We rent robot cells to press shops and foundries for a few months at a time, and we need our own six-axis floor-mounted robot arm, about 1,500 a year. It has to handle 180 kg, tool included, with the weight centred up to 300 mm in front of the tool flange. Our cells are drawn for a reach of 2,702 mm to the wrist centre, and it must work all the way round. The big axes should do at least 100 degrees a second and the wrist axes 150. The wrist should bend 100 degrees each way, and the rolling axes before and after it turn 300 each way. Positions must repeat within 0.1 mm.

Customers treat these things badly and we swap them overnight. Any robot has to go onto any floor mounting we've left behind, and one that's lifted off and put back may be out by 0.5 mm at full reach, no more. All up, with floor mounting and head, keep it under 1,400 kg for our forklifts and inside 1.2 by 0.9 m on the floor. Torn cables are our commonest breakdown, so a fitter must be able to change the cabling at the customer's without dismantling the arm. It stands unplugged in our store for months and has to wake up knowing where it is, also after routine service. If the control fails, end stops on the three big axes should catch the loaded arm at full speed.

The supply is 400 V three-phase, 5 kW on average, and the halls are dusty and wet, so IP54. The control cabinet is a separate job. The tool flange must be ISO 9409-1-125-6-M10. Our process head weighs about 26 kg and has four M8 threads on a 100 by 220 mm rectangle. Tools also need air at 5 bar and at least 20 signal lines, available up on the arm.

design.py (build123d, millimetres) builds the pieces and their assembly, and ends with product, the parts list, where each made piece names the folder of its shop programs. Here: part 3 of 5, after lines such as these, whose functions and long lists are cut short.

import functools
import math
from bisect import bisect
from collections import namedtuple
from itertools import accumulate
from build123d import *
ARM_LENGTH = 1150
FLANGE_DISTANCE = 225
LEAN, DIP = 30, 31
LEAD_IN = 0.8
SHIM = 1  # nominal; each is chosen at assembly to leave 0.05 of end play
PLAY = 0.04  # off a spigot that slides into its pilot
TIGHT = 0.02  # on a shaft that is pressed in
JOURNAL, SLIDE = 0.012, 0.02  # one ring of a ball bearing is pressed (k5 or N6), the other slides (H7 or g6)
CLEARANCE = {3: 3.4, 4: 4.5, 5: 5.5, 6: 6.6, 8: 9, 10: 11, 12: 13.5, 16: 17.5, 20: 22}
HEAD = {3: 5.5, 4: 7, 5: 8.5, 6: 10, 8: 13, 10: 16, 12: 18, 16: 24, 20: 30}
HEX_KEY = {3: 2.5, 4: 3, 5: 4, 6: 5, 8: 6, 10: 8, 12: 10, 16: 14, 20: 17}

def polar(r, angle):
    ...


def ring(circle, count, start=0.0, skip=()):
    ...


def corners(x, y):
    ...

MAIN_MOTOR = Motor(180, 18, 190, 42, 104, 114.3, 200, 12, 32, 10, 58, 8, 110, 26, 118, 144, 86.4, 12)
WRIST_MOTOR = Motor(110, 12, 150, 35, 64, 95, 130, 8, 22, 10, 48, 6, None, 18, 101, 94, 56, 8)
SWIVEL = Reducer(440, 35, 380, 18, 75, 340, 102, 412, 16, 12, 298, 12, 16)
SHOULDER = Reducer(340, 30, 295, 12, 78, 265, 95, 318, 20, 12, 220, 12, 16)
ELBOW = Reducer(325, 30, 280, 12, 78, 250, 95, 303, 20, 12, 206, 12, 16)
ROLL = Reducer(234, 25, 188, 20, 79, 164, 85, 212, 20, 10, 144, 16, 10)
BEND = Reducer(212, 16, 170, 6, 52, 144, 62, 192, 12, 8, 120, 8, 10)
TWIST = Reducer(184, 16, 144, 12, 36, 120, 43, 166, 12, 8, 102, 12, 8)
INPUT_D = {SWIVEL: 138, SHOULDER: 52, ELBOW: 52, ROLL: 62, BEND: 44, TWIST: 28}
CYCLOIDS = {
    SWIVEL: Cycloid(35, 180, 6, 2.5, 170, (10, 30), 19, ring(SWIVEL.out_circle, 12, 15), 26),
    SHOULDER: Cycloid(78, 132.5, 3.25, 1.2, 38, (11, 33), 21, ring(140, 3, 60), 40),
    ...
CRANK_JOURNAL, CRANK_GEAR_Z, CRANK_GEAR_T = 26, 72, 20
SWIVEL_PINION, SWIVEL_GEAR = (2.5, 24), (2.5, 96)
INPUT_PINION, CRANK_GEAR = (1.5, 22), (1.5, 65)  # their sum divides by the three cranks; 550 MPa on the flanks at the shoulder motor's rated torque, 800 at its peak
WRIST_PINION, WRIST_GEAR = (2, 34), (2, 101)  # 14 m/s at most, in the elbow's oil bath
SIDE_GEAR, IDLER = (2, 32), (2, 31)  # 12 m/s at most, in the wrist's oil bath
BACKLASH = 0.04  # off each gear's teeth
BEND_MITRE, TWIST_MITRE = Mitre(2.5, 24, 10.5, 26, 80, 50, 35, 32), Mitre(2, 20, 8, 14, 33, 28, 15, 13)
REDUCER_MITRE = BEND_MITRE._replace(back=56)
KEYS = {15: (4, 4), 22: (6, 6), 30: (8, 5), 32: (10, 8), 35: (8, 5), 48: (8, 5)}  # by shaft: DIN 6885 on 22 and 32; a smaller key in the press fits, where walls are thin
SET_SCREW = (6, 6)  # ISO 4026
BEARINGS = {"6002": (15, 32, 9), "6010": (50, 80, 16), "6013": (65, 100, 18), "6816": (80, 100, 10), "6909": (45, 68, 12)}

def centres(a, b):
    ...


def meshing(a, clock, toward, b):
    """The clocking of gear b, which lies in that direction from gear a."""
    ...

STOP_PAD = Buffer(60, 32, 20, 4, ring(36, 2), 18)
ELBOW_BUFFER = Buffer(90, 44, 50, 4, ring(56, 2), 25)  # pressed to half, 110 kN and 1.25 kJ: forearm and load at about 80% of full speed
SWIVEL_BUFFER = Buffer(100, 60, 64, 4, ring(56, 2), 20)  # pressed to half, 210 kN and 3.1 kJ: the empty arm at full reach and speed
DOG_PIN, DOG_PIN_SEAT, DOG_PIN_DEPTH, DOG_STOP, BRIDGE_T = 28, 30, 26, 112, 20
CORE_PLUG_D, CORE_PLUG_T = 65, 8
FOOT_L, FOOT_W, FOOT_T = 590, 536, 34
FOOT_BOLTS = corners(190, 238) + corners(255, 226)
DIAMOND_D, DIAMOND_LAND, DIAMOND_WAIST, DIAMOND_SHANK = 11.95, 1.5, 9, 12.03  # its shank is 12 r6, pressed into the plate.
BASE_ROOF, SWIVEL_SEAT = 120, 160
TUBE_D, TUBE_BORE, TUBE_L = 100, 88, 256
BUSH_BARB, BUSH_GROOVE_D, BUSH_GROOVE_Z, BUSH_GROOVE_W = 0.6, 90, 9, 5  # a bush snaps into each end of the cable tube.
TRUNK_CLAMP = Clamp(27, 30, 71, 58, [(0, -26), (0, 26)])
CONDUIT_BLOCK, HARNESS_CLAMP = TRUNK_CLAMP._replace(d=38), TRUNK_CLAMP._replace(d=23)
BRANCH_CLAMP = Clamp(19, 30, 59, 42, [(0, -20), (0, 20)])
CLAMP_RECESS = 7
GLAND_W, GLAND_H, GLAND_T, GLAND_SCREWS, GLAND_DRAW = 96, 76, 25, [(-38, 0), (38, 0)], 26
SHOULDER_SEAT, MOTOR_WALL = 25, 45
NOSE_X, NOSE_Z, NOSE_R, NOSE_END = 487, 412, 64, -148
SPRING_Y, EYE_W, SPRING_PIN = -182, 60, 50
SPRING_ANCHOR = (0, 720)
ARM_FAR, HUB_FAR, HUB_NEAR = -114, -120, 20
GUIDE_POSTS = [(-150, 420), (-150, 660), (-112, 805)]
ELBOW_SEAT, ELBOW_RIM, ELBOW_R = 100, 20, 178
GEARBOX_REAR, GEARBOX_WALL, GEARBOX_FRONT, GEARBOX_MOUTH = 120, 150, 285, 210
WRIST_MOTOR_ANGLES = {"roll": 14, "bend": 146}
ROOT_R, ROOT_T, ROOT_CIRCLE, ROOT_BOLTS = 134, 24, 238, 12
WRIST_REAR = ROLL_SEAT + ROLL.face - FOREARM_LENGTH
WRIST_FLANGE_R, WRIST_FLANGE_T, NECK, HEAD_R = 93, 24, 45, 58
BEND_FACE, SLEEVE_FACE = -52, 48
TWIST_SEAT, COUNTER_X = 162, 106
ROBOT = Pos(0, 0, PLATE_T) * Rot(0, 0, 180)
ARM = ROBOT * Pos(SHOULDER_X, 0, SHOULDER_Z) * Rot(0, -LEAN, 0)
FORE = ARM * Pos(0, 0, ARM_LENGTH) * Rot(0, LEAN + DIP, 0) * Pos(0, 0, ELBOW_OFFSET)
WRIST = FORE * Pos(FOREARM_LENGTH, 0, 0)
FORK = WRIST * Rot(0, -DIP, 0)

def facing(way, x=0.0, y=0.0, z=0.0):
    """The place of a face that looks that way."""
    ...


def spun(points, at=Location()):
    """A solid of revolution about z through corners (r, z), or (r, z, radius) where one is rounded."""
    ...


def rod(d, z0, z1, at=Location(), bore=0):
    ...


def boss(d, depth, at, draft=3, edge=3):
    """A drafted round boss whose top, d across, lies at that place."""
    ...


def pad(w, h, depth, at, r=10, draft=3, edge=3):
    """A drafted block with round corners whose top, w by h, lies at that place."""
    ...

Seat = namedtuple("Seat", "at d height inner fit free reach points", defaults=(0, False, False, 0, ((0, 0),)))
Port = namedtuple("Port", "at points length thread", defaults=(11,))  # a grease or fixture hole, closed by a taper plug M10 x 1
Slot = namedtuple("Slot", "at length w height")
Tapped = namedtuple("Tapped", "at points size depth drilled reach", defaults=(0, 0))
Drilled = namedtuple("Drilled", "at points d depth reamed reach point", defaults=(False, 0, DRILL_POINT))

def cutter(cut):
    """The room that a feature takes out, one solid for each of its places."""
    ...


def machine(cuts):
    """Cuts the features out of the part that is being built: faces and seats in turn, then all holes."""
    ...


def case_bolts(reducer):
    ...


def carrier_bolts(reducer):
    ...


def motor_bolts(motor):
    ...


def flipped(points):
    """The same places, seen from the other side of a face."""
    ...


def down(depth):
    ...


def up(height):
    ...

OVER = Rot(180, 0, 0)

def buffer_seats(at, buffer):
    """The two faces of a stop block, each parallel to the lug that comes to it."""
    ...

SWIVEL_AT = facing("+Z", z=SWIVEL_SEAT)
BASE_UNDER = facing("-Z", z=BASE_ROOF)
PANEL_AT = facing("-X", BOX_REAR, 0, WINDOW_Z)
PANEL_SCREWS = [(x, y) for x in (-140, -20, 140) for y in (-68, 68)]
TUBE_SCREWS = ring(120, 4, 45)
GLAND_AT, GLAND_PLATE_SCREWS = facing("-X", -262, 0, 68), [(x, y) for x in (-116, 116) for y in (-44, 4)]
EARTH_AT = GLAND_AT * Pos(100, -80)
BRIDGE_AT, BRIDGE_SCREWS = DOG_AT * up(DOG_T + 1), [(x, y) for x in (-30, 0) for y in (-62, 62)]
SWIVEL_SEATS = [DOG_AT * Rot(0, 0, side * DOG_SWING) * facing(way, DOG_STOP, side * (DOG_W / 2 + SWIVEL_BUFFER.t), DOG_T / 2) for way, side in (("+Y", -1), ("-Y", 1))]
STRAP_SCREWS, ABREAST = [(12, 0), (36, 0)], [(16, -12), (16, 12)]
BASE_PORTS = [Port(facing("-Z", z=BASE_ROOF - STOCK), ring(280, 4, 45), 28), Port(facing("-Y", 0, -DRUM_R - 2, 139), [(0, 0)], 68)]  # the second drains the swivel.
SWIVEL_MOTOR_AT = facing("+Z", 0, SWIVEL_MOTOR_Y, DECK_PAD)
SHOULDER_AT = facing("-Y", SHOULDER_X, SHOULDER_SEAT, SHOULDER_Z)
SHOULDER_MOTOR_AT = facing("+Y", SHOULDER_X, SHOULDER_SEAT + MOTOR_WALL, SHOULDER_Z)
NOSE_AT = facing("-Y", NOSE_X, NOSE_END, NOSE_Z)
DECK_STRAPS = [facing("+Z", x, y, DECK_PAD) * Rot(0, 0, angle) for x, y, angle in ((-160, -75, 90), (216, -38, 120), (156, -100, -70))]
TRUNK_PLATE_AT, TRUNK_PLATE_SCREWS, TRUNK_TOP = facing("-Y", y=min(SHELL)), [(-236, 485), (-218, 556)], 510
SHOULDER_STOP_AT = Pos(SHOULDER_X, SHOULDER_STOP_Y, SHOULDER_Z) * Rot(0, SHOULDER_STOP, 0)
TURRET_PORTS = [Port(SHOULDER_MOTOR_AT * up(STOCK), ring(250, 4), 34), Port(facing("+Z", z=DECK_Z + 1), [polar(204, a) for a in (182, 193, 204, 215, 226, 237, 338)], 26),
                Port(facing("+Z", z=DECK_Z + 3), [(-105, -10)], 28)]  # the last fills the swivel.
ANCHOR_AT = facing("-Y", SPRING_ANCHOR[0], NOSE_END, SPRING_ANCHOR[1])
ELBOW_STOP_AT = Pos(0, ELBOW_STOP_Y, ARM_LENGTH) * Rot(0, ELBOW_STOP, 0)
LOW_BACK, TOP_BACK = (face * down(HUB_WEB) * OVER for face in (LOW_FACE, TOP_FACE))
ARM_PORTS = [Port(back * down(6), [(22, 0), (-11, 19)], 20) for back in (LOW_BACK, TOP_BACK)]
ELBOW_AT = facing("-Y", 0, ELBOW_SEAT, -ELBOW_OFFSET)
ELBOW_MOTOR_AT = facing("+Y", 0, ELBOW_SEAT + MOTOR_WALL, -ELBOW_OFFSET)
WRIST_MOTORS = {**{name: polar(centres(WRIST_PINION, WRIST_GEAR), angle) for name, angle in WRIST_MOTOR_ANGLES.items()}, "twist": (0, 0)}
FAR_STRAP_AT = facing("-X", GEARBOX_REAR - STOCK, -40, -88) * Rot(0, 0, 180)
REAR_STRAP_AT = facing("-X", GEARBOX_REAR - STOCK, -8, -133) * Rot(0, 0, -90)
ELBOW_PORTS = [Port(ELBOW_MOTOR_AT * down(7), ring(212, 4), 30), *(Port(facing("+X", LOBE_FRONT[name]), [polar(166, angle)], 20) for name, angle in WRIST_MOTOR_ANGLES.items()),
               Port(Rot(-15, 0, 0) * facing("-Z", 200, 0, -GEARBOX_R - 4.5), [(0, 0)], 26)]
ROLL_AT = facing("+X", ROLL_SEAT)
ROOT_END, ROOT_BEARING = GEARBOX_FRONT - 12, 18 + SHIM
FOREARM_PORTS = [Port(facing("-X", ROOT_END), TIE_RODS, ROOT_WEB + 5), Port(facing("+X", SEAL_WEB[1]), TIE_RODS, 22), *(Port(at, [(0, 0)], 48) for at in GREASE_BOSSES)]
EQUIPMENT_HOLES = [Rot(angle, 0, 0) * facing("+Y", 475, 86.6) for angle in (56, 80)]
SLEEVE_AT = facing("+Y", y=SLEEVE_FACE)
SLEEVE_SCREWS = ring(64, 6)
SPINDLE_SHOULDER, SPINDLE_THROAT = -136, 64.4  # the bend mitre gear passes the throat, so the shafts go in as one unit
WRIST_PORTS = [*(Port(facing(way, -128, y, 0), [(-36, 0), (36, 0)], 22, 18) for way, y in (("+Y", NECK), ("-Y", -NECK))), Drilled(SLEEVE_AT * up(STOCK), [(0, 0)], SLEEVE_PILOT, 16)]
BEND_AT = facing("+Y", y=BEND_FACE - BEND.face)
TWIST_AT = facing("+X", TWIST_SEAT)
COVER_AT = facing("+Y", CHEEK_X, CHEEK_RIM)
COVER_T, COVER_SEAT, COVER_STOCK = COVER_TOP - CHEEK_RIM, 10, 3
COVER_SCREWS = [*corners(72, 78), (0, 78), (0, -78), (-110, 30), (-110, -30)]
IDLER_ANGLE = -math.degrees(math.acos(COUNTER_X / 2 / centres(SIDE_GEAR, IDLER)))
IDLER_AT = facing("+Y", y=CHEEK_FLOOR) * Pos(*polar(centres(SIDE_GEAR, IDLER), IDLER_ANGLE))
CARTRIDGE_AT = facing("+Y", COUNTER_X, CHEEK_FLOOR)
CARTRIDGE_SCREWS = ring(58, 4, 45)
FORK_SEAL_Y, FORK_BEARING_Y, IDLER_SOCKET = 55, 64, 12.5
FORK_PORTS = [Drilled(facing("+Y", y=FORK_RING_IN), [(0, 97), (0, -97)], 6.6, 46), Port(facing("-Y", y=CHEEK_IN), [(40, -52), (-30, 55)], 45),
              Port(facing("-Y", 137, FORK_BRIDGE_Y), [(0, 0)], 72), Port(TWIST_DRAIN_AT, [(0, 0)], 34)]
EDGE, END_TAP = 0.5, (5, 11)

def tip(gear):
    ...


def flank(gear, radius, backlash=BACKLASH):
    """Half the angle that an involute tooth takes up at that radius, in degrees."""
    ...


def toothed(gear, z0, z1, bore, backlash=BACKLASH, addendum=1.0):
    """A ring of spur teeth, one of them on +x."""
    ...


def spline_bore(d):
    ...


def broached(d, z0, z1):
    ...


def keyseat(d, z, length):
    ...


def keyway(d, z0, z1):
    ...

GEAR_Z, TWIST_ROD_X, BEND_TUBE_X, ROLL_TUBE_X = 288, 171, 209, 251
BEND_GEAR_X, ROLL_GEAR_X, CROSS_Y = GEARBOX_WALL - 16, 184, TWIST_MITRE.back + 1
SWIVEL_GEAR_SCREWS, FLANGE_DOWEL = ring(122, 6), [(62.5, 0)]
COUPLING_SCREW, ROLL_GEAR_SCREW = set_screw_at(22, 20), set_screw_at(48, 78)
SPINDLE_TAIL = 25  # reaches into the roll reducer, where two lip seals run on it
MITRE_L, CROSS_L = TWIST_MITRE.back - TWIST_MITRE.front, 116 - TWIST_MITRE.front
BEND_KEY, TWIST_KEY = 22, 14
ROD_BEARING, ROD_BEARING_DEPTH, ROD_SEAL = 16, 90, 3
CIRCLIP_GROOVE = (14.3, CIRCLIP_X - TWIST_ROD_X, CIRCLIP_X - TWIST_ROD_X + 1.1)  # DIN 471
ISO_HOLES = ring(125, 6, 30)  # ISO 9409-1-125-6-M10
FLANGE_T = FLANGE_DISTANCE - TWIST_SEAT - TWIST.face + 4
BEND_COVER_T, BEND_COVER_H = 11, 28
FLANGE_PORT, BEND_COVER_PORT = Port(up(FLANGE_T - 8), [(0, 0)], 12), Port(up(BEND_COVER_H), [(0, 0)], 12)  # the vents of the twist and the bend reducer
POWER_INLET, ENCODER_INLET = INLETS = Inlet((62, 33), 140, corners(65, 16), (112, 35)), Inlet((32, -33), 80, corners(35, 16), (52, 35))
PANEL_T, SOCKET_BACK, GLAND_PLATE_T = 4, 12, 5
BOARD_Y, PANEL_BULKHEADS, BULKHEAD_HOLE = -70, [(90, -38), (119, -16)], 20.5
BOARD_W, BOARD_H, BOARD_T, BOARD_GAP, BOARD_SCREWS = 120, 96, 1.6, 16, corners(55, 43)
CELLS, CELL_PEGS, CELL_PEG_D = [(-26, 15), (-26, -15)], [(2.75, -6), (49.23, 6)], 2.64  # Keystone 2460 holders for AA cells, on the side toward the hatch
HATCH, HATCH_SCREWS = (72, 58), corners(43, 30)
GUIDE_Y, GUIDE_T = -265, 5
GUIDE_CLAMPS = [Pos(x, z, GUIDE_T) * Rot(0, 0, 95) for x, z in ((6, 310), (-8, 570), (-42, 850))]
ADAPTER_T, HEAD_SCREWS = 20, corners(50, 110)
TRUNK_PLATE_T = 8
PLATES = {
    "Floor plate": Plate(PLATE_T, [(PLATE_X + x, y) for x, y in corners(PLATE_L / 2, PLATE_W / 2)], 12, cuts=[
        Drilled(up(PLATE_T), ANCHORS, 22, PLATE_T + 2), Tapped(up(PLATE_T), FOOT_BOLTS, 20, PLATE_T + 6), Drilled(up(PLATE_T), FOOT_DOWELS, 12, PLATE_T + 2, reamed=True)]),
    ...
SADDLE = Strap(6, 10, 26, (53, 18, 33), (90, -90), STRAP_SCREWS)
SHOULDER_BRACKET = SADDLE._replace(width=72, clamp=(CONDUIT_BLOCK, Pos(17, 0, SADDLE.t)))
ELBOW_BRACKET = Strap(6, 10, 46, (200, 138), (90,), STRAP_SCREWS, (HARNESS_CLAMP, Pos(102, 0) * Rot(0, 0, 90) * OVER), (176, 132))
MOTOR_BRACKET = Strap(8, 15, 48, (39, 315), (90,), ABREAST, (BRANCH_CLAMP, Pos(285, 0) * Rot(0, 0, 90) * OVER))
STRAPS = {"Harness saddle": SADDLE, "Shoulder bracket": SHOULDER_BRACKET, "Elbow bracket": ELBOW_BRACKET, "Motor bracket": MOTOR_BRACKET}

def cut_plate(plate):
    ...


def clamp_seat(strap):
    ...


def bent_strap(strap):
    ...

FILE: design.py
def make_dog_bridge():
    return cut_plate(PLATES["Dog bridge"])


def make_gland_plate():
    return cut_plate(PLATES["Gland plate"])


def make_battery_hatch():
    return cut_plate(PLATES["Battery hatch"])


def make_head_adapter():
    return cut_plate(PLATES["Head adapter"])


@functools.cache
def make_harness_saddle():
    return bent_strap(STRAPS["Harness saddle"])


def make_shoulder_bracket():
    return bent_strap(STRAPS["Shoulder bracket"])


def make_elbow_bracket():
    return bent_strap(STRAPS["Elbow bracket"])


def make_motor_bracket():
    return bent_strap(STRAPS["Motor bracket"])


GUIDE_POST = namedtuple("Tube", "d wall length")(22, 5, ARM_FAR - GUIDE_Y)


@functools.cache
def make_guide_post():
    return rod(GUIDE_POST.d, 0, GUIDE_POST.length, bore=GUIDE_POST.d - 2 * GUIDE_POST.wall)


AXES = "SLURBT"
ENCODER_NETS = ["+5V", "GND", "{}_DP", "{}_DN", "VBAT", "GND", "FG"]  # FG: the screen, earthed through the board's screws and handed on to the controller
TRUNK_NETS = ["VIN", "GND", *(f"{axis}_{line}" for axis in AXES for line in ("DP", "DN")), "FG"]

def make_encoder_board():
    """Hands the six encoders' lines on to the base's socket, and keeps their turn counters alive from either of two lithium cells.
    These are changed one at a time through the hatch, with the controller off."""
    with BuildPart() as part:
        with BuildSketch():
            Rectangle(BOARD_W, BOARD_H)
            with Locations(BOARD_SCREWS):
                Circle(1.6, mode=Mode.SUBTRACT)
            with Locations(CELLS), Locations(CELL_PEGS):
                Circle(CELL_PEG_D / 2, mode=Mode.SUBTRACT)
        extrude(amount=BOARD_T)
    return part.part


# ---------------------------------------------------------------- standard parts
def prism(across_flats, z0, z1):
    with BuildPart() as part:
        with BuildSketch(Plane.XY.offset(z0)):
            RegularPolygon(across_flats / 2, 6, major_radius=False)
        extrude(amount=z1 - z0)
    return part.part


@functools.cache
def make_screw(size, length):
    r, head = size / 2, HEAD[size] / 2
    with BuildPart() as part:
        add(spun([(0, -length), (r - 0.5, -length), (r, 0.5 - length), (r, 0), (head, 0), (head, 0.9 * size), (head - 0.1 * size, size), (0, size)]))
        add(prism(HEX_KEY[size], 0.45 * size, size + 1), mode=Mode.SUBTRACT)
    return part.part


@functools.cache
def make_ring(bore, d, t):
    return rod(d, 0, t, bore=bore)


def make_diamond_pin():
    """Its two lands bear along x."""
    r, land = DIAMOND_D / 2, DIAMOND_LAND / 2
    with BuildPart() as part:
        with BuildSketch():
            Polygon((r, -land), (r, land), (0, DIAMOND_WAIST / 2), (-r, land), (-r, -land), (0, -DIAMOND_WAIST / 2), align=None)
        extrude(amount=20)
        add(spun([(0, 0), (r, 0), (r, 17), (r - LEAD_IN, 20), (0, 20)], Rot(0, 0, 90)), mode=Mode.INTERSECT)
        add(rod(DIAMOND_SHANK, -20, 0))
    return part.part


@functools.cache
def make_anchor_nut():
    return prism(30, 0, 18).cut(rod(20, -1, 19))


@functools.cache
def make_anchor_stud():
    """Drawn down to the floor plate's underside."""
    return rod(20, -72, 0)


@functools.cache
def make_plug():
    return rod(10, -8.5, -0.5).cut(prism(5, -5, 0))


@functools.cache
def make_set_screw():
    r, length = SET_SCREW[0] / 2, SET_SCREW[1]
    return spun([(0, -length), (0.8 * r, -length), (r, 0.2 * r - length), (r, 0), (0, 0)]).cut(prism(r, -0.39 * length, 1))


def make_circlip():
    return rod(20, 0, 1, bore=CIRCLIP_GROOVE[0]).cut(Solid.make_box(12, 2, 3, Plane((0, -1, -1))))


@functools.cache
def make_core_plug():
    """A rubber-covered sealing cap, drawn free, larger than its bore."""
    r = CORE_PLUG_D / 2
    return spun([(r - 2, 0), (r + 0.25, 0), (r + 0.25, CORE_PLUG_T, 0.5), (0, CORE_PLUG_T), (0, CORE_PLUG_T - 2), (r - 2, CORE_PLUG_T - 2)])


@functools.cache
def make_tube_bush():
    """A bell mouth with six barbed fingers for each end of the cable tube."""
    r, seat, barb, catch = TUBE_BORE / 2 - 6, TUBE_BORE / 2 - PLAY, TUBE_BORE / 2 + BUSH_BARB, -BUSH_GROOVE_Z
    fingers = [(seat - 1.5, 0), (seat - 1.5, -14), (seat - 0.5, -14), (barb, catch - 1.5), (barb, catch - 0.5), (seat, catch), (seat, 0)]
    with BuildPart() as part:
        add(spun([(r, -14, 2), (seat - 3.5, -14), (seat - 3.5, 0), *fingers, (TUBE_D / 2, 0), (TUBE_D / 2, 9, 3), (r, 9, 8)]))
        with BuildSketch():
            with PolarLocations(seat, 6):
                Rectangle(12, 28)
            Circle(seat - 2.5, mode=Mode.SUBTRACT)
        extrude(amount=-14, mode=Mode.SUBTRACT)
    return part.part


def make_clamp_half(clamp):
    """One half of a block clamp with its lining, back down."""
    half = clamp.height / 2
    with BuildPart() as part:
        add(pad(clamp.width, clamp.length, half, facing("-Z"), r=6, draft=0, edge=1))
        r, end = clamp.d / 2, clamp.width / 2
        add(spun([(0, -end), (r + 2, -end), (r, 4 - end), (r, end - 4), (r + 2, end), (0, end)], facing("+X", z=half) * Rot(0, 0, 90)), mode=Mode.SUBTRACT)
        machine([Seat(facing("-Z", z=CLAMP_RECESS), 12, CLAMP_RECESS + 1, points=clamp.screws), Drilled(up(half), clamp.screws, CLEARANCE[6], half + 1)])
    return part.part


GLAND_THREAD = Tapped(facing("-X", 0, -GLAND_DRAW, GLAND_T / 2), [(0, 0)], 5, 12)
GLAND_HEAD = facing("+X", 20, GLAND_DRAW, GLAND_T / 2)


@functools.cache
def make_gland_half():
    """One half of a split cable entry frame with its grommet, which seals round the trunk and grips it."""
    with BuildPart() as part:
        add(pad(GLAND_W, GLAND_H, GLAND_T, up(GLAND_T), r=8, draft=0, edge=2))
        split(bisect_by=Plane.YZ)
        machine([Drilled(up(GLAND_T), [(0, 0)], TRUNK_CLAMP.d, GLAND_T + 1), Drilled(up(GLAND_T), GLAND_SCREWS[1:], CLEARANCE[5], GLAND_T + 1),
                 Seat(GLAND_HEAD, 10, GLAND_W), Drilled(GLAND_HEAD, [(0, 0)], CLEARANCE[5], GLAND_W), GLAND_THREAD])
    return part.part


@functools.cache
def make_key(d, length):
    return cutter(Slot(Location(), length, *KEYS[d]))[0]


@functools.cache
def make_bearing_ring(name, outer):
    """One ring of a ball bearing; balls and cage are drawn with the outer one."""
    bore, d, width = BEARINGS[name]
    split_r, land, middle, race = bore / 2 + 0.16 * (d - bore), d / 2 - 0.12 * (d - bore), width / 2, 0.05 * (d - bore)
    raceway = lambda r: [(r, middle + 2 * race), (r - race, middle + 0.7 * race), (r - race, middle - 0.7 * race), (r, middle - 2 * race)]
    if not outer:
        return spun([(bore / 2, 0), (bore / 2, width), (split_r, width), *raceway(split_r), (split_r, 0)])
    return spun([(split_r + 0.05, 0.4), (land, 0.4), (land, 0), (d / 2, 0), (d / 2, width), (land, width), (land, width - 0.4), (split_r + 0.05, width - 0.4), *raceway(split_r + 0.05)])


@functools.cache
def make_lip_seal(bore, d, width):
    """The lip is drawn free, smaller than its shaft."""
    r, out, lip = bore / 2, d / 2, bore / 2 - 0.06 * (d - bore)
    return spun([(r + 1, 0), (out, 0), (out, width), (out - 1.5, width), (out - 1.5, 2), (r + 2.5, 2), (r + 2, width - 1), (lip, width - 1), (lip, width - 3)])


@functools.cache
def make_rod_seal():
    """A needle bearing's sealing ring; the lip is drawn free."""
    return spun([(8, 0), (10.5, 0), (10.5, ROD_SEAL), (9.5, ROD_SEAL), (9.5, 1), (8.6, 1), (8, 2.6), (7.25, 2.6), (7.25, 1.8)])


@functools.cache
def make_o_ring(bore, cord):
    return Solid.make_torus((bore + cord) / 2, cord / 2)


def make_buffer(buffer):
    with BuildPart() as part:
        add(pad(buffer.length - 2, buffer.width - 2, buffer.t, up(buffer.t), r=4, draft=math.degrees(1 / buffer.t), edge=2))
        machine([Seat(up(buffer.plate), 11, buffer.t, points=buffer.screws), Drilled(up(buffer.plate), buffer.screws, CLEARANCE[6], buffer.plate + 1)])
    return part.part


def make_blanking_cap():
    return spun([(0, -11), (5, -11), (5, 0), (22, 0), (21, 24, 2), (17, 24), (16, 16), (0, 16)])


@functools.cache
def make_mitre_gear(gear):
    """A straight mitre gear with its apex at the origin, its back toward -z, and a tooth and the keyway on +x."""
    m, cone = gear.module, gear.module * gear.teeth / math.sqrt(2)
    toe, virtual = 1 - gear.width / cone, (m, gear.teeth * math.sqrt(2))
    at = lambda height, part: (part * (cone + height) / math.sqrt(2), -part * (cone - height) / math.sqrt(2))
    heights = [-1.25 * m, -0.6 * m, 0, 0.55 * m, 1.2 * m]
    half_gap = [polar(cone + h, 180 / virtual[1] - flank(virtual, cone + h, 4 * BACKLASH)) for h in heights]
    gap = [(u - cone, v) for u, v in half_gap] + [(u - cone, -v) for u, v in half_gap[::-1]]
    space = Solid.make_loft([Wire.make_polygon([(at(h, part)[0], v * part, at(h, part)[1]) for h, v in gap]) for part in (toe - 0.12, 1.08)], ruled=True)
    heel, bore = at(-2 * m, 1), (gear.bore - TIGHT) / 2
    with BuildPart() as part:
        add(spun([(bore, -gear.front), (toe * cone * math.sqrt(2) - gear.front, -gear.front), at(m, toe), at(m, 1), heel, (gear.hub / 2, heel[1]), (gear.hub / 2, -gear.back), (bore + EDGE, -gear.back), (bore, EDGE - gear.back)]))
        add([Rot(0, 0, 360 * (k + 0.5) / gear.teeth) * space for k in range(gear.teeth)], mode=Mode.SUBTRACT, clean=False)
        add(keyway(gear.bore, -gear.back - 1, -gear.keyway), mode=Mode.SUBTRACT, clean=False)
    return part.part


# ---------------------------------------------------------------- servo motors, bought
def motor_sockets(motor):
    """The mouths of the power and the encoder socket."""
    if motor.socket_z:
        return facing("+X", motor.side / 2 + 14, 0, -motor.socket_z), facing("+X", motor.cap_d / 2 + 8, 0, -motor.body - motor.cap / 2)
    return facing("-Z", 35, 35, -motor.body - 8), facing("-Z", 0, 0, -motor.body - motor.cap - 6)


def motor_zones(motor):
    """The stator's outer and inner diameter, and the depths at which it ends, the brake ends and the room ends."""
    return motor.stator, motor.bore, motor.stack, motor.body - 22, motor.body - 16


def motor_iron(motor):
    """The heights of the front and the rear face of the laminations."""
    return -26 - motor.overhang, motor.overhang - motor.stack


@functools.cache
def make_motor_frame(motor):
    room, _, stack, _, rear = motor_zones(motor)
    with BuildPart() as part:
        with BuildSketch():
            RectangleRounded(motor.side, motor.side, 0.18 * motor.side if motor.socket_z else 8)
            with Locations(motor_bolts(motor)):
                Circle(CLEARANCE[motor.bolt] / 2, mode=Mode.SUBTRACT)
        extrude(amount=-motor.flange)
        for start, end, less in ((motor.flange, motor.flange + 14, 4), (motor.flange + 14, stack, 10), (stack, motor.body, 4)):  # front shield, stator housing, brake housing
            with BuildSketch(Plane.XY.offset(-start)) as section:
                Rectangle(motor.side - less, motor.side - less)
                chamfer(section.vertices(), motor.side - less - (motor.circle - HEAD[motor.bolt] - 3) / math.sqrt(2))
            extrude(amount=start - end)
        add(boss(motor.cap_d, motor.cap + 1, facing("-Z", z=-motor.body - motor.cap), edge=6))
        add(spun([(0, 0), ((motor.pilot - PLAY) / 2, 0), ((motor.pilot - PLAY) / 2, 3.5), (motor.pilot / 2 - 0.5, 4), (0, 4)]))
        power, encoder = motor_sockets(motor)
        add([rod(motor.socket_d, -24, 0, power), rod(14, -10, 0, encoder)])
        if motor.socket_z:
            add(pad(46, 46, 14, power * down(8), r=5, edge=2))
            add([facing("-Z", x, y, -motor.body) * make_screw(6, 4) for x, y in ring(motor.cap_d + 36, 4)])  # the rear shield's screws
        cap, seat = motor.cap_d / 2 - 4, motor.shaft / 2 + 16
        add(spun([(0, 5), (motor.shaft / 2 + 4.05, 5), (motor.shaft / 2 + 4.05, -6), (seat, -6), (seat, -20), (room / 2, -20), (room / 2, -rear), (seat, -rear), (seat, -rear - 14), (8, -rear - 14), (8, -motor.body - 2),
                  (cap, -motor.body - 2), (cap, 4 - motor.body - motor.cap), (0, 4 - motor.body - motor.cap)]), mode=Mode.SUBTRACT)
    return part.part


@functools.cache
def make_motor_stator(motor):
    d, bore, stack, _, _ = motor_zones(motor)
    r, inner, (front, back) = d / 2, bore / 2, motor_iron(motor)
    return spun([(inner, front), (inner + 3, front), (inner + 3, -24, 4), (r - 4, -24, 4), (r - 4, front), (r, front), (r, back), (r - 4, back), (r - 4, -stack, 4), (inner + 3, -stack, 4), (inner + 3, back), (inner, back)])


@functools.cache
def make_motor_brake(motor):
    """Magnet body, armature and end plate, round the rotor's brake disc."""
    d, _, stack, end, _ = motor_zones(motor)
    r, inner = d / 2, motor.shaft / 2 + 8
    return spun([(inner, -stack - 3), (r, -stack - 3), (r, -end), (inner, -end), (inner, -stack - 13.2), (r - 8, -stack - 13.2), (r - 8, -stack - 7.8), (inner, -stack - 7.8)])


@functools.cache
def make_motor_encoder(motor):
    """The encoder's body and round board, over the rotor's code disc."""
    r, z = motor.cap_d / 2 - 8, -motor.body - 2
    return spun([(8, z), (r, z), (r, z - 20), (0, z - 20), (0, z - 14), (r - 4, z - 14), (r - 4, z - 6), (8, z - 6)])


def motor_key(motor):
    return motor.shaft, (motor.shoulder + motor.shaft_end) / 2, motor.shaft_end - motor.shoulder - (8 if motor.socket_z else 6)


@functools.cache
def make_motor_rotor(motor):
    d, bore, stack, _, rear = motor_zones(motor)
    r, journal, code = motor.shaft / 2, motor.shaft / 2 + 4, -motor.body - 11
    front, back = motor_iron(motor)
    with BuildPart() as part:
        add(spun([(0, motor.shaft_end), (r - 0.5, motor.shaft_end), (r, motor.shaft_end - 0.5), (r, motor.shoulder), (journal, motor.shoulder), (journal, -20), (journal + 3, -20), (journal + 3, front), (bore / 2 - 0.8, front),
                  (bore / 2 - 0.8, back), (journal + 3, back), (journal + 3, -stack - 8), (d / 2 - 10, -stack - 8), (d / 2 - 10, -stack - 13), (journal + 3, -stack - 13), (journal + 3, -rear), (journal, -rear),
                  (journal, -rear - 13), (5, -rear - 13), (5, code), (motor.cap_d / 2 - 14, code), (motor.cap_d / 2 - 14, code - 2), (0, code - 2)], Rot(0, 0, 180)))
        machine([keyseat(*motor_key(motor)), Tapped(up(motor.shaft_end), [(0, 0)], motor.screw, 24)])
    return part.part


# ---------------------------------------------------------------- cycloidal reducers, bought
def races(reducer):
    """The main bearings' outer radius, their section, and the heights at which they start."""
    w = min(round(0.04 * reducer.od), 16)
    return reducer.spigot / 2 - 7, w, (2 - reducer.sunk, reducer.top - 8 - w)


def o_ring_of(reducer):
    """Bore, cord and height of the O-ring in the spigot's groove."""
    return reducer.spigot - 4, 2.5, reducer.flange + 8 if reducer is BEND else -6


# Grease goes in at either boss of the forearm, through the discs, and out here.
ROLL_DRAIN = Port(Rot(0, 0, -108) * facing("+X", ROLL.spigot / 2, 0, 54), [(0, 0)], 12)


@functools.cache
def make_reducer_case(reducer):
    out, w, (rear, front) = races(reducer)
    r, gear, (groove, cord, z) = (reducer.spigot - PLAY) / 2, CYCLOIDS[reducer], o_ring_of(reducer)
    with BuildPart() as part:
        add(spun([(out, -reducer.sunk), (r - 1, -reducer.sunk), (r, 1 - reducer.sunk), (r, 0), (reducer.od / 2, 0), (reducer.od / 2, reducer.flange - 1), (reducer.od / 2 - 1, reducer.flange), (r, reducer.flange),
                  (r, reducer.top - 1), (r - 1, reducer.top), (out, reducer.top), (out, front), (gear.ring_r, front), (gear.ring_r, rear + w), (out, rear + w)], Rot(0, 0, 180 / gear.pins)))
        add(rod(reducer.spigot + 1, z - 0.66 * cord, z + 0.66 * cord, bore=groove), mode=Mode.SUBTRACT)
        machine([Drilled(up(reducer.flange), case_bolts(reducer), reducer.bolt if reducer is SWIVEL else CLEARANCE[reducer.bolt], reducer.flange + 1), *[ROLL_DRAIN] * (reducer is ROLL)])
        pin = rod(2 * gear.pin_r, gear.discs[0], gear.discs[1] + gear.t)
        add([Rot(0, 0, 360 * k / gear.pins) * Pos(gear.ring_r, 0) * pin for k in range(gear.pins)], clean=False)
    return part.part


CRANKS = ring(2 * centres(INPUT_PINION, CRANK_GEAR), 3)


def carrier_thread(reducer):
    return 2 * reducer.out_bolt - 1


@functools.cache
def make_reducer_carrier(reducer):
    out, w, (rear, front) = races(reducer)
    r, seat, bore, gear = (reducer.carrier - PLAY) / 2, out - w - 0.02, INPUT_D[reducer] / 2 + 0.02, CYCLOIDS[reducer]
    with BuildPart() as part:
        add(spun([(bore, -reducer.sunk), (seat + 2, -reducer.sunk), (seat + 2, rear - 0.02), (seat, rear - 0.02), (seat, front + w + 0.02), (r, front + w + 0.02), (r, reducer.face - 0.5), (r - 0.5, reducer.face), (bore, reducer.face)]))
        low, high = gear.discs[0] - 0.1, gear.discs[1] + gear.t + 0.1
        add(rod(reducer.od, low, high), mode=Mode.SUBTRACT)
        add([rod(gear.post_d, low - 1, high + 1, Pos(x, y)) for x, y in gear.posts])
        if reducer in (SHOULDER, ELBOW):
            machine([Seat(up(CRANK_GEAR_Z - 2), tip(CRANK_GEAR) + 2, CRANK_GEAR_T + 8, points=CRANKS), Drilled(up(CRANK_GEAR_Z), CRANKS, CRANK_JOURNAL + PLAY, 100)])
        if reducer is BEND:
            machine([Seat(up(reducer.face - 6), 56, 7)])
        if reducer is SWIVEL:
            machine([Seat(facing("-Z", z=6), 26, 30, points=flipped(carrier_bolts(reducer)))])
        if reducer in (SWIVEL, BEND):
            machine([Drilled(up(reducer.face), carrier_bolts(reducer), CLEARANCE[reducer.out_bolt], reducer.face + reducer.sunk)])
        else:
            machine([Tapped(up(reducer.face), carrier_bolts(reducer), reducer.out_bolt, carrier_thread(reducer))])
    return part.part


def throws(gear, angle=0.0, bore=0):
    """Two opposed throws, drawn with their needle rollers."""
    return [rod(gear.throw, z, z + gear.t, Pos(*polar(side * gear.eccentric, angle)), bore) for z, side in zip(gear.discs, (1, -1))]


@functools.cache
def make_crankshaft(reducer):
    with BuildPart() as part:
        add(rod(CRANK_JOURNAL, -8, CRANK_GEAR_Z + CRANK_GEAR_T + 2))
        add(throws(CYCLOIDS[reducer]))
        add(toothed(CRANK_GEAR, CRANK_GEAR_Z, CRANK_GEAR_Z + CRANK_GEAR_T, 20), clean=False)
    return part.part


@functools.cache
def make_cycloid_disc(reducer, side):
    """The lobed disc that rolls in the ring of pins; the second (side -1) is half a lobe on."""
    gear = CYCLOIDS[reducer]
    lobes, e = gear.pins - 1, side * gear.eccentric

    def rim(turn):
        pin, throw = Vector(*polar(gear.ring_r, turn)), Vector(*polar(e, gear.pins * turn))
        return pin - throw - (pin - throw * gear.pins).normalized() * (gear.pin_r + 0.08)

    start, top, geared = 0 if side > 0 else 0.5, up(gear.t), reducer in (SHOULDER, ELBOW)
    along = (0, 0.03, 0.07, 0.13, 0.22, 0.35, 0.5, 0.65, 0.78, 0.87, 0.93, 0.97, 1)
    with BuildPart() as part:
        extrude(Face(Wire([Edge.make_spline([rim(360 * (k + start + f) / lobes) for f in along]) for k in range(lobes)])), amount=gear.t, dir=(0, 0, 1))
        machine([Drilled(top, CRANKS if geared else [(0, 0)], gear.throw + 2 * PLAY, gear.t + 1), Drilled(top, gear.posts, gear.post_d + 2 * gear.eccentric + (2 if geared else 0.2), gear.t + 1)])
        if geared:
            machine([Drilled(top, [(0, 0)], INPUT_D[reducer] + 4, gear.t + 1)])
    return part.part


SWIVEL_INPUT_TOP = GEAR_Z + 3 - SWIVEL_SEAT
# The roll reducer's hollow input is closed by an O-ring on the roll tube and a lip seal on the bend spindle.
TUBE_RING_Z, TUBE_RING, INPUT_SEAL_Z = -66, (47.5, 2.5), ROLL.face - 18
BEND_INPUT_SHOULDER, TWIST_INPUT_SHOULDER = BEND.face - BEND_FACE - REDUCER_MITRE.back, COUNTER_X + TWIST_MITRE.back - TWIST_SEAT
BEND_INPUT_KEY, TWIST_INPUT_KEY = keyseat(REDUCER_MITRE.bore, BEND_INPUT_SHOULDER + BEND_KEY / 2 + 1, BEND_KEY), keyseat(TWIST_MITRE.bore, TWIST_INPUT_SHOULDER - MITRE_L / 2, TWIST_KEY)
TWIST_INPUT_THREAD = Tapped(facing("-Z", z=TWIST_INPUT_SHOULDER - MITRE_L + 0.3), [(0, 0)], *END_TAP)


def make_reducer_input(reducer, angle=0.0):
    """The eccentric shaft of a hollow or wrist reducer; its first throw points that way from +x."""
    d = INPUT_D[reducer] - PLAY
    with BuildPart() as part:
        if reducer is SWIVEL:
            add(rod(d, -10, SWIVEL_INPUT_TOP, bore=106))
            machine([Tapped(up(SWIVEL_INPUT_TOP), SWIVEL_GEAR_SCREWS, 6, 14)])
        elif reducer is ROLL:
            r, sleeve, seat, top = spline_bore(45) / 2, 24.1, (55 - TIGHT) / 2, INPUT_SEAL_Z + 8
            add(spun([(r, -41), (sleeve, -45), (sleeve, -71), (sleeve + 1, -73), (d / 2, -73), (d / 2, top), (seat, top), (seat, INPUT_SEAL_Z), (23, INPUT_SEAL_Z), (23, 0), (r, 0)]))
            add([broached(45, -45, 0), rod(TUBE_RING[0] + 2 * TUBE_RING[1] - 0.5, TUBE_RING_Z - 1.6, TUBE_RING_Z + 1.6)], mode=Mode.SUBTRACT)
        elif reducer is BEND:
            shoulder, r, top = BEND_INPUT_SHOULDER, (REDUCER_MITRE.bore + JOURNAL) / 2, BEND_INPUT_SHOULDER + REDUCER_MITRE.back - REDUCER_MITRE.front
            add(spun([(0, -4), (d / 2, -4), (d / 2, shoulder), (r, shoulder), (r, top - EDGE), (r - EDGE, top), (0, top)]))
            machine([BEND_INPUT_KEY])
        else:
            shoulder, r, end = TWIST_INPUT_SHOULDER, TWIST_MITRE.bore / 2, TWIST_INPUT_THREAD.at.position.Z
            add(spun([(0, end), (r - EDGE, end), (r, end + EDGE), (r, shoulder), (d / 2, shoulder), (d / 2, reducer.face - 4), (0, reducer.face - 4)]))
            machine([TWIST_INPUT_KEY, TWIST_INPUT_THREAD])
        add(throws(CYCLOIDS[reducer], angle, d - 10))
    return part.part


# ---------------------------------------------------------------- gas spring, bought: each half about its eye, pointing along +z to the other
SPRING_TOP, SPRING_FOOT = (ARM * Pos(SPRING_ANCHOR[0], SPRING_Y, SPRING_ANCHOR[1])).position, (ROBOT * Pos(NOSE_X, SPRING_Y, NOSE_Z)).position
SPRING_LENGTH, SPRING_D, SPRING_BORE, SPRING_ROD = (SPRING_TOP - SPRING_FOOT).length, 100, 88, 56
# It has 7 of stroke left at dead centre, and 18 when the forward stop pad is crushed flat.
SPRING_FLOOR, SPRING_STROKE, PISTON_Z, PISTON_T, SPRING_GLAND = 85, 395, 472, 26, 24


def spring_eye(d, neck, reach):
    with BuildPart() as part:
        with BuildSketch(Plane.XZ):
            Circle(d / 2)
            Polygon((-0.45 * d, 0.2 * d), (0.45 * d, 0.2 * d), (neck / 2, reach), (-neck / 2, reach), align=None)
        extrude(amount=EYE_W / 2, both=True)
        fillet([edge for face in part.faces().filter_by(Axis.Y) for edge in face.edges()], 6)
        add(rod(SPRING_PIN, -EYE_W, EYE_W, facing("+Y")), mode=Mode.SUBTRACT)
    return part.part


def make_spring_cylinder():
    r, gland = SPRING_D / 2, SPRING_FLOOR + SPRING_STROKE + PISTON_T
    with BuildPart() as part:
        add(spring_eye(104, 76, 76))
        add(spun([(0, 60), (r, 60, 14), (r, gland + SPRING_GLAND, 6), (SPRING_ROD / 2 + 0.03, gland + SPRING_GLAND), (SPRING_ROD / 2 + 0.03, gland), (SPRING_BORE / 2, gland), (SPRING_BORE / 2, SPRING_FLOOR), (0, SPRING_FLOOR)]))
    return part.part


def make_spring_rod():
    """The rod is hollow and holds a part of the gas."""
    end, piston = SPRING_LENGTH - PISTON_Z, SPRING_BORE / 2 - 0.03
    with BuildPart() as part:
        add(spring_eye(2 * NOSE_R, 72, 74))
        add(spun([(0, 60), (SPRING_ROD / 2, 60), (SPRING_ROD / 2, end - PISTON_T), (piston, end - PISTON_T), (piston, end), (22, end), (22, 70), (0, 70)]))
        add(boss(9, 16, facing("+X", NOSE_R + 12), edge=3))  # the grease nipple
    return part.part


# ---------------------------------------------------------------- sockets, conduit clamps and the process head, bought
CONDUIT_D, CLAMP_RISE, HEAD_X, BULKHEAD_THREAD = 36, 32, 66, 16
HEAD_L, HEAD_W, YOKE_TOP = 152, 184, 524
HEAD_COVER_HOLES = [Tapped(facing("+X", HEAD_L, 0, 13), corners(56, 84), 6, 12), *(Tapped(facing(way, 62, side * HEAD_W / 2, 13), [(0, -84), (0, 84), (-27, side * 21), (-27, side * 74)], 6, 12) for way, side in (("+Y", 1), ("-Y", -1)))]
YOKE_HOLES = Tapped(Pos(HEAD_X + 6, 0, YOKE_TOP), [(0, -68), (0, 68)], 6, 12)


def make_socket(inlet):
    """A bulkhead housing with its crimp insert."""
    with BuildPart() as part:
        with BuildSketch(Plane.XY.offset(14)):
            with Locations((0, 19)):
                RectangleRounded(inlet.length - 18, 48, 6)
            with Locations((0, 15)):
                RectangleRounded(inlet.length - 22, 50, 4, mode=Mode.SUBTRACT)
        extrude(amount=13)
        add(pad(inlet.length, 43, 4, up(4), r=4, draft=1, edge=0))
        add(pad(inlet.length - 21, 42, 26, up(29), r=5, draft=1, edge=1))
        add(pad(inlet.window[0] - 4, inlet.window[1] - 2, SOCKET_BACK + 1, facing("-Z", z=-SOCKET_BACK), r=3, draft=1, edge=0))
        add(pad(*inlet.window, 20, facing("-Z", z=14), r=3, draft=1, edge=0), mode=Mode.SUBTRACT)
        machine([Drilled(up(4), inlet.screws, CLEARANCE[4], 5)])
    return part.part


@functools.cache
def make_bulkhead(d, mouth, passage=0):
    """A round socket or air coupling with a hexagon and a thread M20 x 1.5 behind it."""
    with BuildPart() as part:
        add(spun([(0, -BULKHEAD_THREAD), (10, -BULKHEAD_THREAD), (10, 1), (d / 2, 1), (d / 2, 22), (mouth / 2, 22), (mouth / 2, 8), (0, 8)]))
        add(prism(25, 0, 6))
        if passage:
            add(rod(passage, -BULKHEAD_THREAD, 8), mode=Mode.SUBTRACT)
    return part.part


@functools.cache
def make_lock_nut():
    return prism(24, 0, 3.5).cut(rod(20, -1, 5))


@functools.cache
def make_conduit_clamp():
    with BuildPart() as part:
        add(spun([(0, -11), (4, -11), (4, 0), (13, 0), (13, 12), (0, 12)]))
        add(rod(CONDUIT_D + 14, -14, 14, facing("+Y", z=CLAMP_RISE), CONDUIT_D + 1))
    return part.part


def make_head_body():
    """The process head, about the middle of its back: x outward, z up."""
    with BuildPart() as part:
        with BuildSketch(Plane.XY.offset(-122)) as plan:
            with Locations((HEAD_L / 2, 0)):
                Rectangle(HEAD_L, HEAD_W)
            chamfer(plan.vertices(), 26)
            with Locations((HEAD_L, 0), (HEAD_L / 2, HEAD_W / 2), (HEAD_L / 2, -HEAD_W / 2)):
                Rectangle(10, 10, mode=Mode.SUBTRACT)
        extrude(amount=270)
        add(spun([(0, -294), (22, -294), (24, -280), (36, -276), (36, -262), (20, -262), (20, -226), (26, -224), (26, -206), (30, -204), (30, -120), (0, -120)], Pos(HEAD_X + 4, 0)))
        add(pad(70, 70, 26, facing("-Z", HEAD_X + 4, 0, -264), r=8, edge=2))
        machine([Tapped(facing("-X"), HEAD_SCREWS, 8, 18), *HEAD_COVER_HOLES])
    return part.part


def make_head_top():
    """Its top plate with the two guide rods and their yoke."""
    with BuildPart() as part:
        add(spun([(0, 148), (154, 148, 3), (154, 186, 3), (0, 186)], Pos(HEAD_X + 6, 0)))
        add([rod(22, 184, 512, Pos(HEAD_X + 6, y)) for _, y in YOKE_HOLES.points])
        add(pad(36, HEAD_W, 16, YOKE_HOLES.at, r=14))
        machine([YOKE_HOLES])
    return part.part


def make_head_shoe():
    with BuildPart() as part:
        add(pad(130, 170, 56, facing("-Z", HEAD_X + 4, 0, -178), r=20))
        add(pad(112, 164, 42, facing("-Z", 28, 0, -200), r=6))  # its heel, under the adapter
        add(rod(60, -210, -100, Pos(HEAD_X + 4, 0)), mode=Mode.SUBTRACT)
    return part.part


def make_head_sensor():
    return pad(120, 62, 46, facing("+X", 189, 0, -146), r=6).cut(make_head_body())


# ---------------------------------------------------------------- where each copy stands
def clocked(at, angle):
    return at * Rot(0, 0, angle)


def pattern(at, points):
    return [at * Pos(x, y) for x, y in points]


def along_x(frame, x):
    return frame * facing("+X", x)


def crank_angle(reducer):
    """How far the cranks have turned in the carrier, as the case stands."""
    way = Plane(CARRIERS[reducer].inverse() * CASES[reducer]).x_dir
    return CYCLOIDS[reducer].pins * math.degrees(math.atan2(way.Y, way.X))


REDUCERS = {"Swivel": SWIVEL, "Shoulder": SHOULDER, "Elbow": ELBOW, "Roll": ROLL, "Bend": BEND, "Twist": TWIST}
CASES = {SWIVEL: ROBOT * SWIVEL_AT, SHOULDER: ROBOT * SHOULDER_AT, ELBOW: FORE * ELBOW_AT, ROLL: FORE * ROLL_AT, BEND: FORK * BEND_AT, TWIST: FORK * TWIST_AT}
CARRIERS = {**CASES, SHOULDER: ARM * facing("-Y", y=SHOULDER_SEAT), ELBOW: ARM * facing("-Y", 0, ELBOW_SEAT, ARM_LENGTH), BEND: WRIST * BEND_AT}
MAIN_FRAMES = [clocked(ROBOT * SWIVEL_MOTOR_AT, 180) * OVER, clocked(ROBOT * SHOULDER_MOTOR_AT, 180) * OVER, clocked(FORE * ELBOW_MOTOR_AT, -90) * OVER]
MAIN_ROTORS = [clocked(ROBOT * SWIVEL_MOTOR_AT, meshing(SWIVEL_GEAR, 0, -90, SWIVEL_PINION)) * OVER,
               *(clocked(CARRIERS[reducer] * down(MOTOR_WALL), meshing(CRANK_GEAR, crank_angle(reducer), 180, INPUT_PINION)) for reducer in (SHOULDER, ELBOW))]
WRIST_FRAMES = [FORE * facing("+X", GEARBOX_REAR, y, z) for y, z in WRIST_MOTORS.values()]
WRIST_CASES = [clocked(at, angle) for at, angle in zip(WRIST_FRAMES, (0, -90, 0))]
WRIST_ROTORS = [*(clocked(at, meshing(WRIST_GEAR, 0, angle, WRIST_PINION)) for at, angle in zip(WRIST_FRAMES, WRIST_MOTOR_ANGLES.values())), WRIST_FRAMES[2]]
CROSS_CLOCK = 180 / TWIST_MITRE.teeth
IDLER_CLOCK = meshing(SIDE_GEAR, CROSS_CLOCK + DIP, IDLER_ANGLE, IDLER)
COUNTER_CLOCK = meshing(IDLER, IDLER_CLOCK, -IDLER_ANGLE, SIDE_GEAR)
CROSS_SHAFTS = [clocked(WRIST * facing("+Y"), CROSS_CLOCK), clocked(FORK * facing("+Y", COUNTER_X), COUNTER_CLOCK)]
BEND_CLOCK, TWIST_CLOCK = 180 / BEND_MITRE.teeth, CROSS_CLOCK - COUNTER_CLOCK
BEND_INPUT, TWIST_INPUT = clocked(CARRIERS[BEND], BEND_CLOCK), clocked(CASES[TWIST], TWIST_CLOCK)
TWIST_MITRES = [along_x(WRIST, 0), *(shaft * OVER for shaft in CROSS_SHAFTS), TWIST_INPUT * down(TWIST_SEAT - COUNTER_X) * OVER]
SET_SCREWS = [along_x(FORE, ROLL_GEAR_X) * ROLL_GEAR_SCREW, WRIST_ROTORS[2] * up(WRIST_MOTOR.shoulder) * COUPLING_SCREW]
SPINDLE = along_x(WRIST, WRIST_REAR - SPINDLE_TAIL)
IDLER_GEAR = clocked(FORK * IDLER_AT * up(12), IDLER_CLOCK)
SHIMS = [at * up(y) for at in CROSS_SHAFTS for y in (CROSS_Y - SHIM, CROSS_Y + 54)]
ROLL_TUBE, BEND_TUBE, TWIST_ROD = (along_x(FORE, x) for x in (ROLL_TUBE_X, BEND_TUBE_X, TWIST_ROD_X))
PANEL, GUIDE = ROBOT * PANEL_AT, ARM * facing("-Y", y=GUIDE_Y)

FLANGE, ADAPTER, PROCESS_HEAD = along_x(FORK, FLANGE_DISTANCE - FLANGE_T), along_x(FORK, FLANGE_DISTANCE), FORK * Pos(FLANGE_DISTANCE + ADAPTER_T, 0, 0)
BOARD = PANEL * Pos(BOARD_Y, 0) * OVER * up(BOARD_GAP)
BULKHEADS = [*pattern(PANEL * up(PANEL_T), PANEL_BULKHEADS), *(FORE * FAR_STRAP_AT * Pos(x, 0) * OVER for x in ELBOW_BRACKET.bulkheads)]
PINS = [ROBOT * NOSE_AT, ARM * ANCHOR_AT]
SADDLES = [ROBOT * at for at in DECK_STRAPS]
GLAND_HALVES = [clocked(ROBOT * GLAND_AT * up(GLAND_PLATE_T), angle) for angle in (0, 180)]
# Block clamps: (sizes, places). The trunk's hangs over the middle of the cable tube.
CLAMPS = {
    "Trunk clamp": (TRUNK_CLAMP, [clocked(ROBOT * TRUNK_PLATE_AT * Pos(0, TRUNK_TOP, TRUNK_PLATE_T), 90)]),
    "Conduit block": (CONDUIT_BLOCK, [SADDLES[2] * clamp_seat(SHOULDER_BRACKET), *(GUIDE * at for at in GUIDE_CLAMPS[:2])]),
    "Harness clamp": (HARNESS_CLAMP, [GUIDE * GUIDE_CLAMPS[2], FORE * FAR_STRAP_AT * clamp_seat(ELBOW_BRACKET)]),
    "Branch clamp": (BRANCH_CLAMP, [FORE * REAR_STRAP_AT * clamp_seat(MOTOR_BRACKET)]),
}
TUBE_MOUTHS = [ROBOT * facing("-Z", z=BASE_ROOF - 8), ROBOT * up(BASE_ROOF - 8 + TUBE_L)]
BUFFERS = {"Stop pad": (STOP_PAD, buffer_seats(ROBOT * SHOULDER_STOP_AT, STOP_PAD)), "Elbow buffer": (ELBOW_BUFFER, buffer_seats(ARM * ELBOW_STOP_AT, ELBOW_BUFFER)),
           "Swivel buffer": (SWIVEL_BUFFER, [ROBOT * at for at in SWIVEL_SEATS])}
SOCKETS = [clocked(PANEL * Pos(*inlet.at, PANEL_T), angle) for inlet, angle in zip(INLETS, (0, 180))]
PORTS = {link: [at for port in ports if isinstance(port, Port) for at in pattern(frame * port.at, port.points)] for link, frame, ports in (
    ("base", ROBOT, BASE_PORTS), ("turret", ROBOT, TURRET_PORTS), ("lower arm", ARM, ARM_PORTS), ("elbow", FORE, ELBOW_PORTS), ("forearm", FORE, FOREARM_PORTS), ("wrist", WRIST, WRIST_PORTS), ("fork", FORK, FORK_PORTS),
    ("roll case", CASES[ROLL], [ROLL_DRAIN]), ("bend cover", CASES[BEND] * OVER, [BEND_COVER_PORT]), ("flange", FLANGE, [FLANGE_PORT]))}

# Socket cap screws, class 12.9: (size, length, places). They go in with thread locker, and joint faces without an O-ring get liquid gasket
# In aluminium they are tightened only as class 8.8 (M12 80 N m, M10 46, M8 23), and the heads that hold forearm and bend cover lie on hardened washers.
WASHERS = {8: (8.4, 16, 1.6), 12: (13, 24, 2.5)}  # ISO 7089
SCREWS = {
    "Foot bolt": (20, 60, pattern(ROBOT * up(FOOT_T - 2), FOOT_BOLTS)),
    "Swivel case bolt": (12, 60, pattern(ROBOT * BASE_UNDER, case_bolts(SWIVEL))),
    "Swivel carrier bolt": (16, 120, pattern(CASES[SWIVEL] * facing("-Z", z=6), flipped(carrier_bolts(SWIVEL)))),
    "Swivel gear screw": (6, 30, pattern(ROBOT * up(GEAR_Z + 22), SWIVEL_GEAR_SCREWS)),
    "Tube screw": (6, 16, pattern(ROBOT * BASE_UNDER * up(8), TUBE_SCREWS)),
    "Panel screw": (5, 10, pattern(PANEL * up(PANEL_T), PANEL_SCREWS)),
    "Socket screw": (4, 8, [at for inlet, socket in zip(INLETS, SOCKETS) for at in pattern(socket * up(4), inlet.screws)]),
    "Hatch screw": (4, 8, pattern(PANEL * Pos(BOARD_Y, 0, 2 * PANEL_T), HATCH_SCREWS)),
    "Bridge bolt": (12, 40, pattern(ROBOT * BRIDGE_AT * up(BRIDGE_T), BRIDGE_SCREWS)),
    "Gland plate screw": (6, 16, pattern(GLAND_HALVES[0], GLAND_PLATE_SCREWS)),
    "Gland screw": (5, 30, [*(at * GLAND_HEAD for at in GLAND_HALVES), *pattern(GLAND_HALVES[0] * up(GLAND_T), GLAND_SCREWS)]),
    "Board screw": (3, 6, pattern(BOARD * up(BOARD_T), BOARD_SCREWS)),
    "Saddle screw": (8, 16, [at for strap in SADDLES for at in pattern(strap * up(SADDLE.t), STRAP_SCREWS)]),
    "Bracket screw": (8, 20, [at for seat, strap in ((FAR_STRAP_AT, ELBOW_BRACKET), (REAR_STRAP_AT, MOTOR_BRACKET)) for at in pattern(FORE * seat * up(strap.t), strap.screws)]),
    "Earth screw": (6, 10, [ROBOT * EARTH_AT * up(1)]),
    "Trunk plate screw": (8, 20, pattern(ROBOT * TRUNK_PLATE_AT * up(TRUNK_PLATE_T), TRUNK_PLATE_SCREWS)),
    **{f"{name} screw": (6, 5 * math.ceil(clamp.height / 5), [at for seat in places for at in pattern(seat * up(clamp.height - CLAMP_RECESS), clamp.screws)]) for name, (clamp, places) in CLAMPS.items()},
    **{f"{name} screw": (6, 16, [at for seat in places for at in pattern(seat * up(buffer.plate), buffer.screws)]) for name, (buffer, places) in BUFFERS.items()},
    "Main motor bolt": (12, 35, [at for frame in MAIN_FRAMES[:2] for at in pattern(frame * OVER * up(MAIN_MOTOR.flange), motor_bolts(MAIN_MOTOR))]),
    "Elbow motor bolt": (12, 40, pattern(MAIN_FRAMES[2] * OVER * up(MAIN_MOTOR.flange), motor_bolts(MAIN_MOTOR))),
    "Swivel pinion screw": (8, 25, [MAIN_ROTORS[0] * up(68)]),
    "Input pinion screw": (8, 100, [at * up(138) for at in MAIN_ROTORS[1:]]),
    "Shoulder case bolt": (12, 50, pattern(CASES[SHOULDER] * up(SHOULDER.flange), case_bolts(SHOULDER))),
    "Shoulder carrier bolt": (16, 55, pattern(ARM * LOW_BACK, carrier_bolts(SHOULDER))),
    "Elbow case bolt": (12, 50, pattern(CASES[ELBOW] * up(ELBOW.flange), case_bolts(ELBOW))),
    "Elbow carrier bolt": (16, 55, pattern(ARM * TOP_BACK, carrier_bolts(ELBOW))),
    "Pin bolt": (16, 140, [at * up(EYE_W + 10.2) for at in PINS]),
    "Guide bolt": (10, 170, pattern(GUIDE * up(GUIDE_T), GUIDE_POSTS)),
    "Wrist motor screw": (8, 25, [at for frame in WRIST_FRAMES for at in pattern(frame * OVER * up(WRIST_MOTOR.flange), motor_bolts(WRIST_MOTOR))]),
    "Roll pinion screw": (6, 55, [WRIST_ROTORS[0] * up(87)]),
    "Bend pinion screw": (6, 30, [WRIST_ROTORS[1] * up(63)]),
    "Forearm bolt": (12, 50, pattern(along_x(FORE, GEARBOX_FRONT + ROOT_T + WASHERS[12][2]), ring(ROOT_CIRCLE, ROOT_BOLTS, 15))),
    "Roll case bolt": (10, 45, pattern(CASES[ROLL] * up(ROLL.flange), case_bolts(ROLL))),
    "Roll carrier bolt": (10, 40, pattern(along_x(WRIST, WRIST_REAR + WRIST_FLANGE_T), carrier_bolts(ROLL))),
    "Bend case bolt": (8, 45, pattern(CASES[BEND] * OVER * up(BEND_COVER_T + WASHERS[8][2]), case_bolts(BEND))),
    "Bend carrier bolt": (10, 80, pattern(CARRIERS[BEND] * OVER * up(BEND.sunk), carrier_bolts(BEND))),
    "Sleeve screw": (6, 50, pattern(WRIST * SLEEVE_AT * up(40), SLEEVE_SCREWS)),
    "Cartridge screw": (5, 16, pattern(FORK * CARTRIDGE_AT * up(6), CARTRIDGE_SCREWS)),
    "Side gear screw": (5, 10, [at * up(118) for at in CROSS_SHAFTS]),
    "Mitre screw": (5, 12, [at * down(TWIST_MITRE.front - 2) for at in TWIST_MITRES]),
    "Idler screw": (5, 50, [IDLER_GEAR * up(16.2)]),
    "Cover screw": (5, 20, pattern(FORK * COVER_AT * up(COVER_SEAT), COVER_SCREWS)),
    "Twist case bolt": (8, 30, pattern(CASES[TWIST] * up(TWIST.flange), case_bolts(TWIST))),
    "Flange bolt": (8, 20, pattern(FLANGE * up(FLANGE_T - 9), carrier_bolts(TWIST))),
    "Adapter bolt": (10, 20, pattern(ADAPTER * up(ADAPTER_T - 11), ISO_HOLES)),
    "Head bolt": (8, 35, pattern(ADAPTER * OVER, HEAD_SCREWS)),
    "Head cover screw": (6, 10, [at for holes in (*HEAD_COVER_HOLES, YOKE_HOLES) for at in pattern(PROCESS_HEAD * holes.at, holes.points)]),
    "Blanking screw": (6, 6, [FORE * at for at in EQUIPMENT_HOLES]),
}
# Ball bearings: (size, places)
BALL_BEARINGS = {
    "Gear bearing": ("6010", [along_x(FORE, BEND_GEAR_X), along_x(FORE, ROLL_GEAR_X)]),
    "Root bearing": ("6013", [along_x(FORE, ROOT_END)]),
    "Spindle bearing": ("6909", [along_x(WRIST, WRIST_REAR + SHIM), along_x(WRIST, SPINDLE_SHOULDER - 12)]),
    "Fork bearing": ("6816", [WRIST * facing("+Y", y=FORK_BEARING_Y)]),
    "Cross bearing": ("6002", [at * up(y) for at in CROSS_SHAFTS for y in (CROSS_Y, CROSS_Y + 45)]),
}
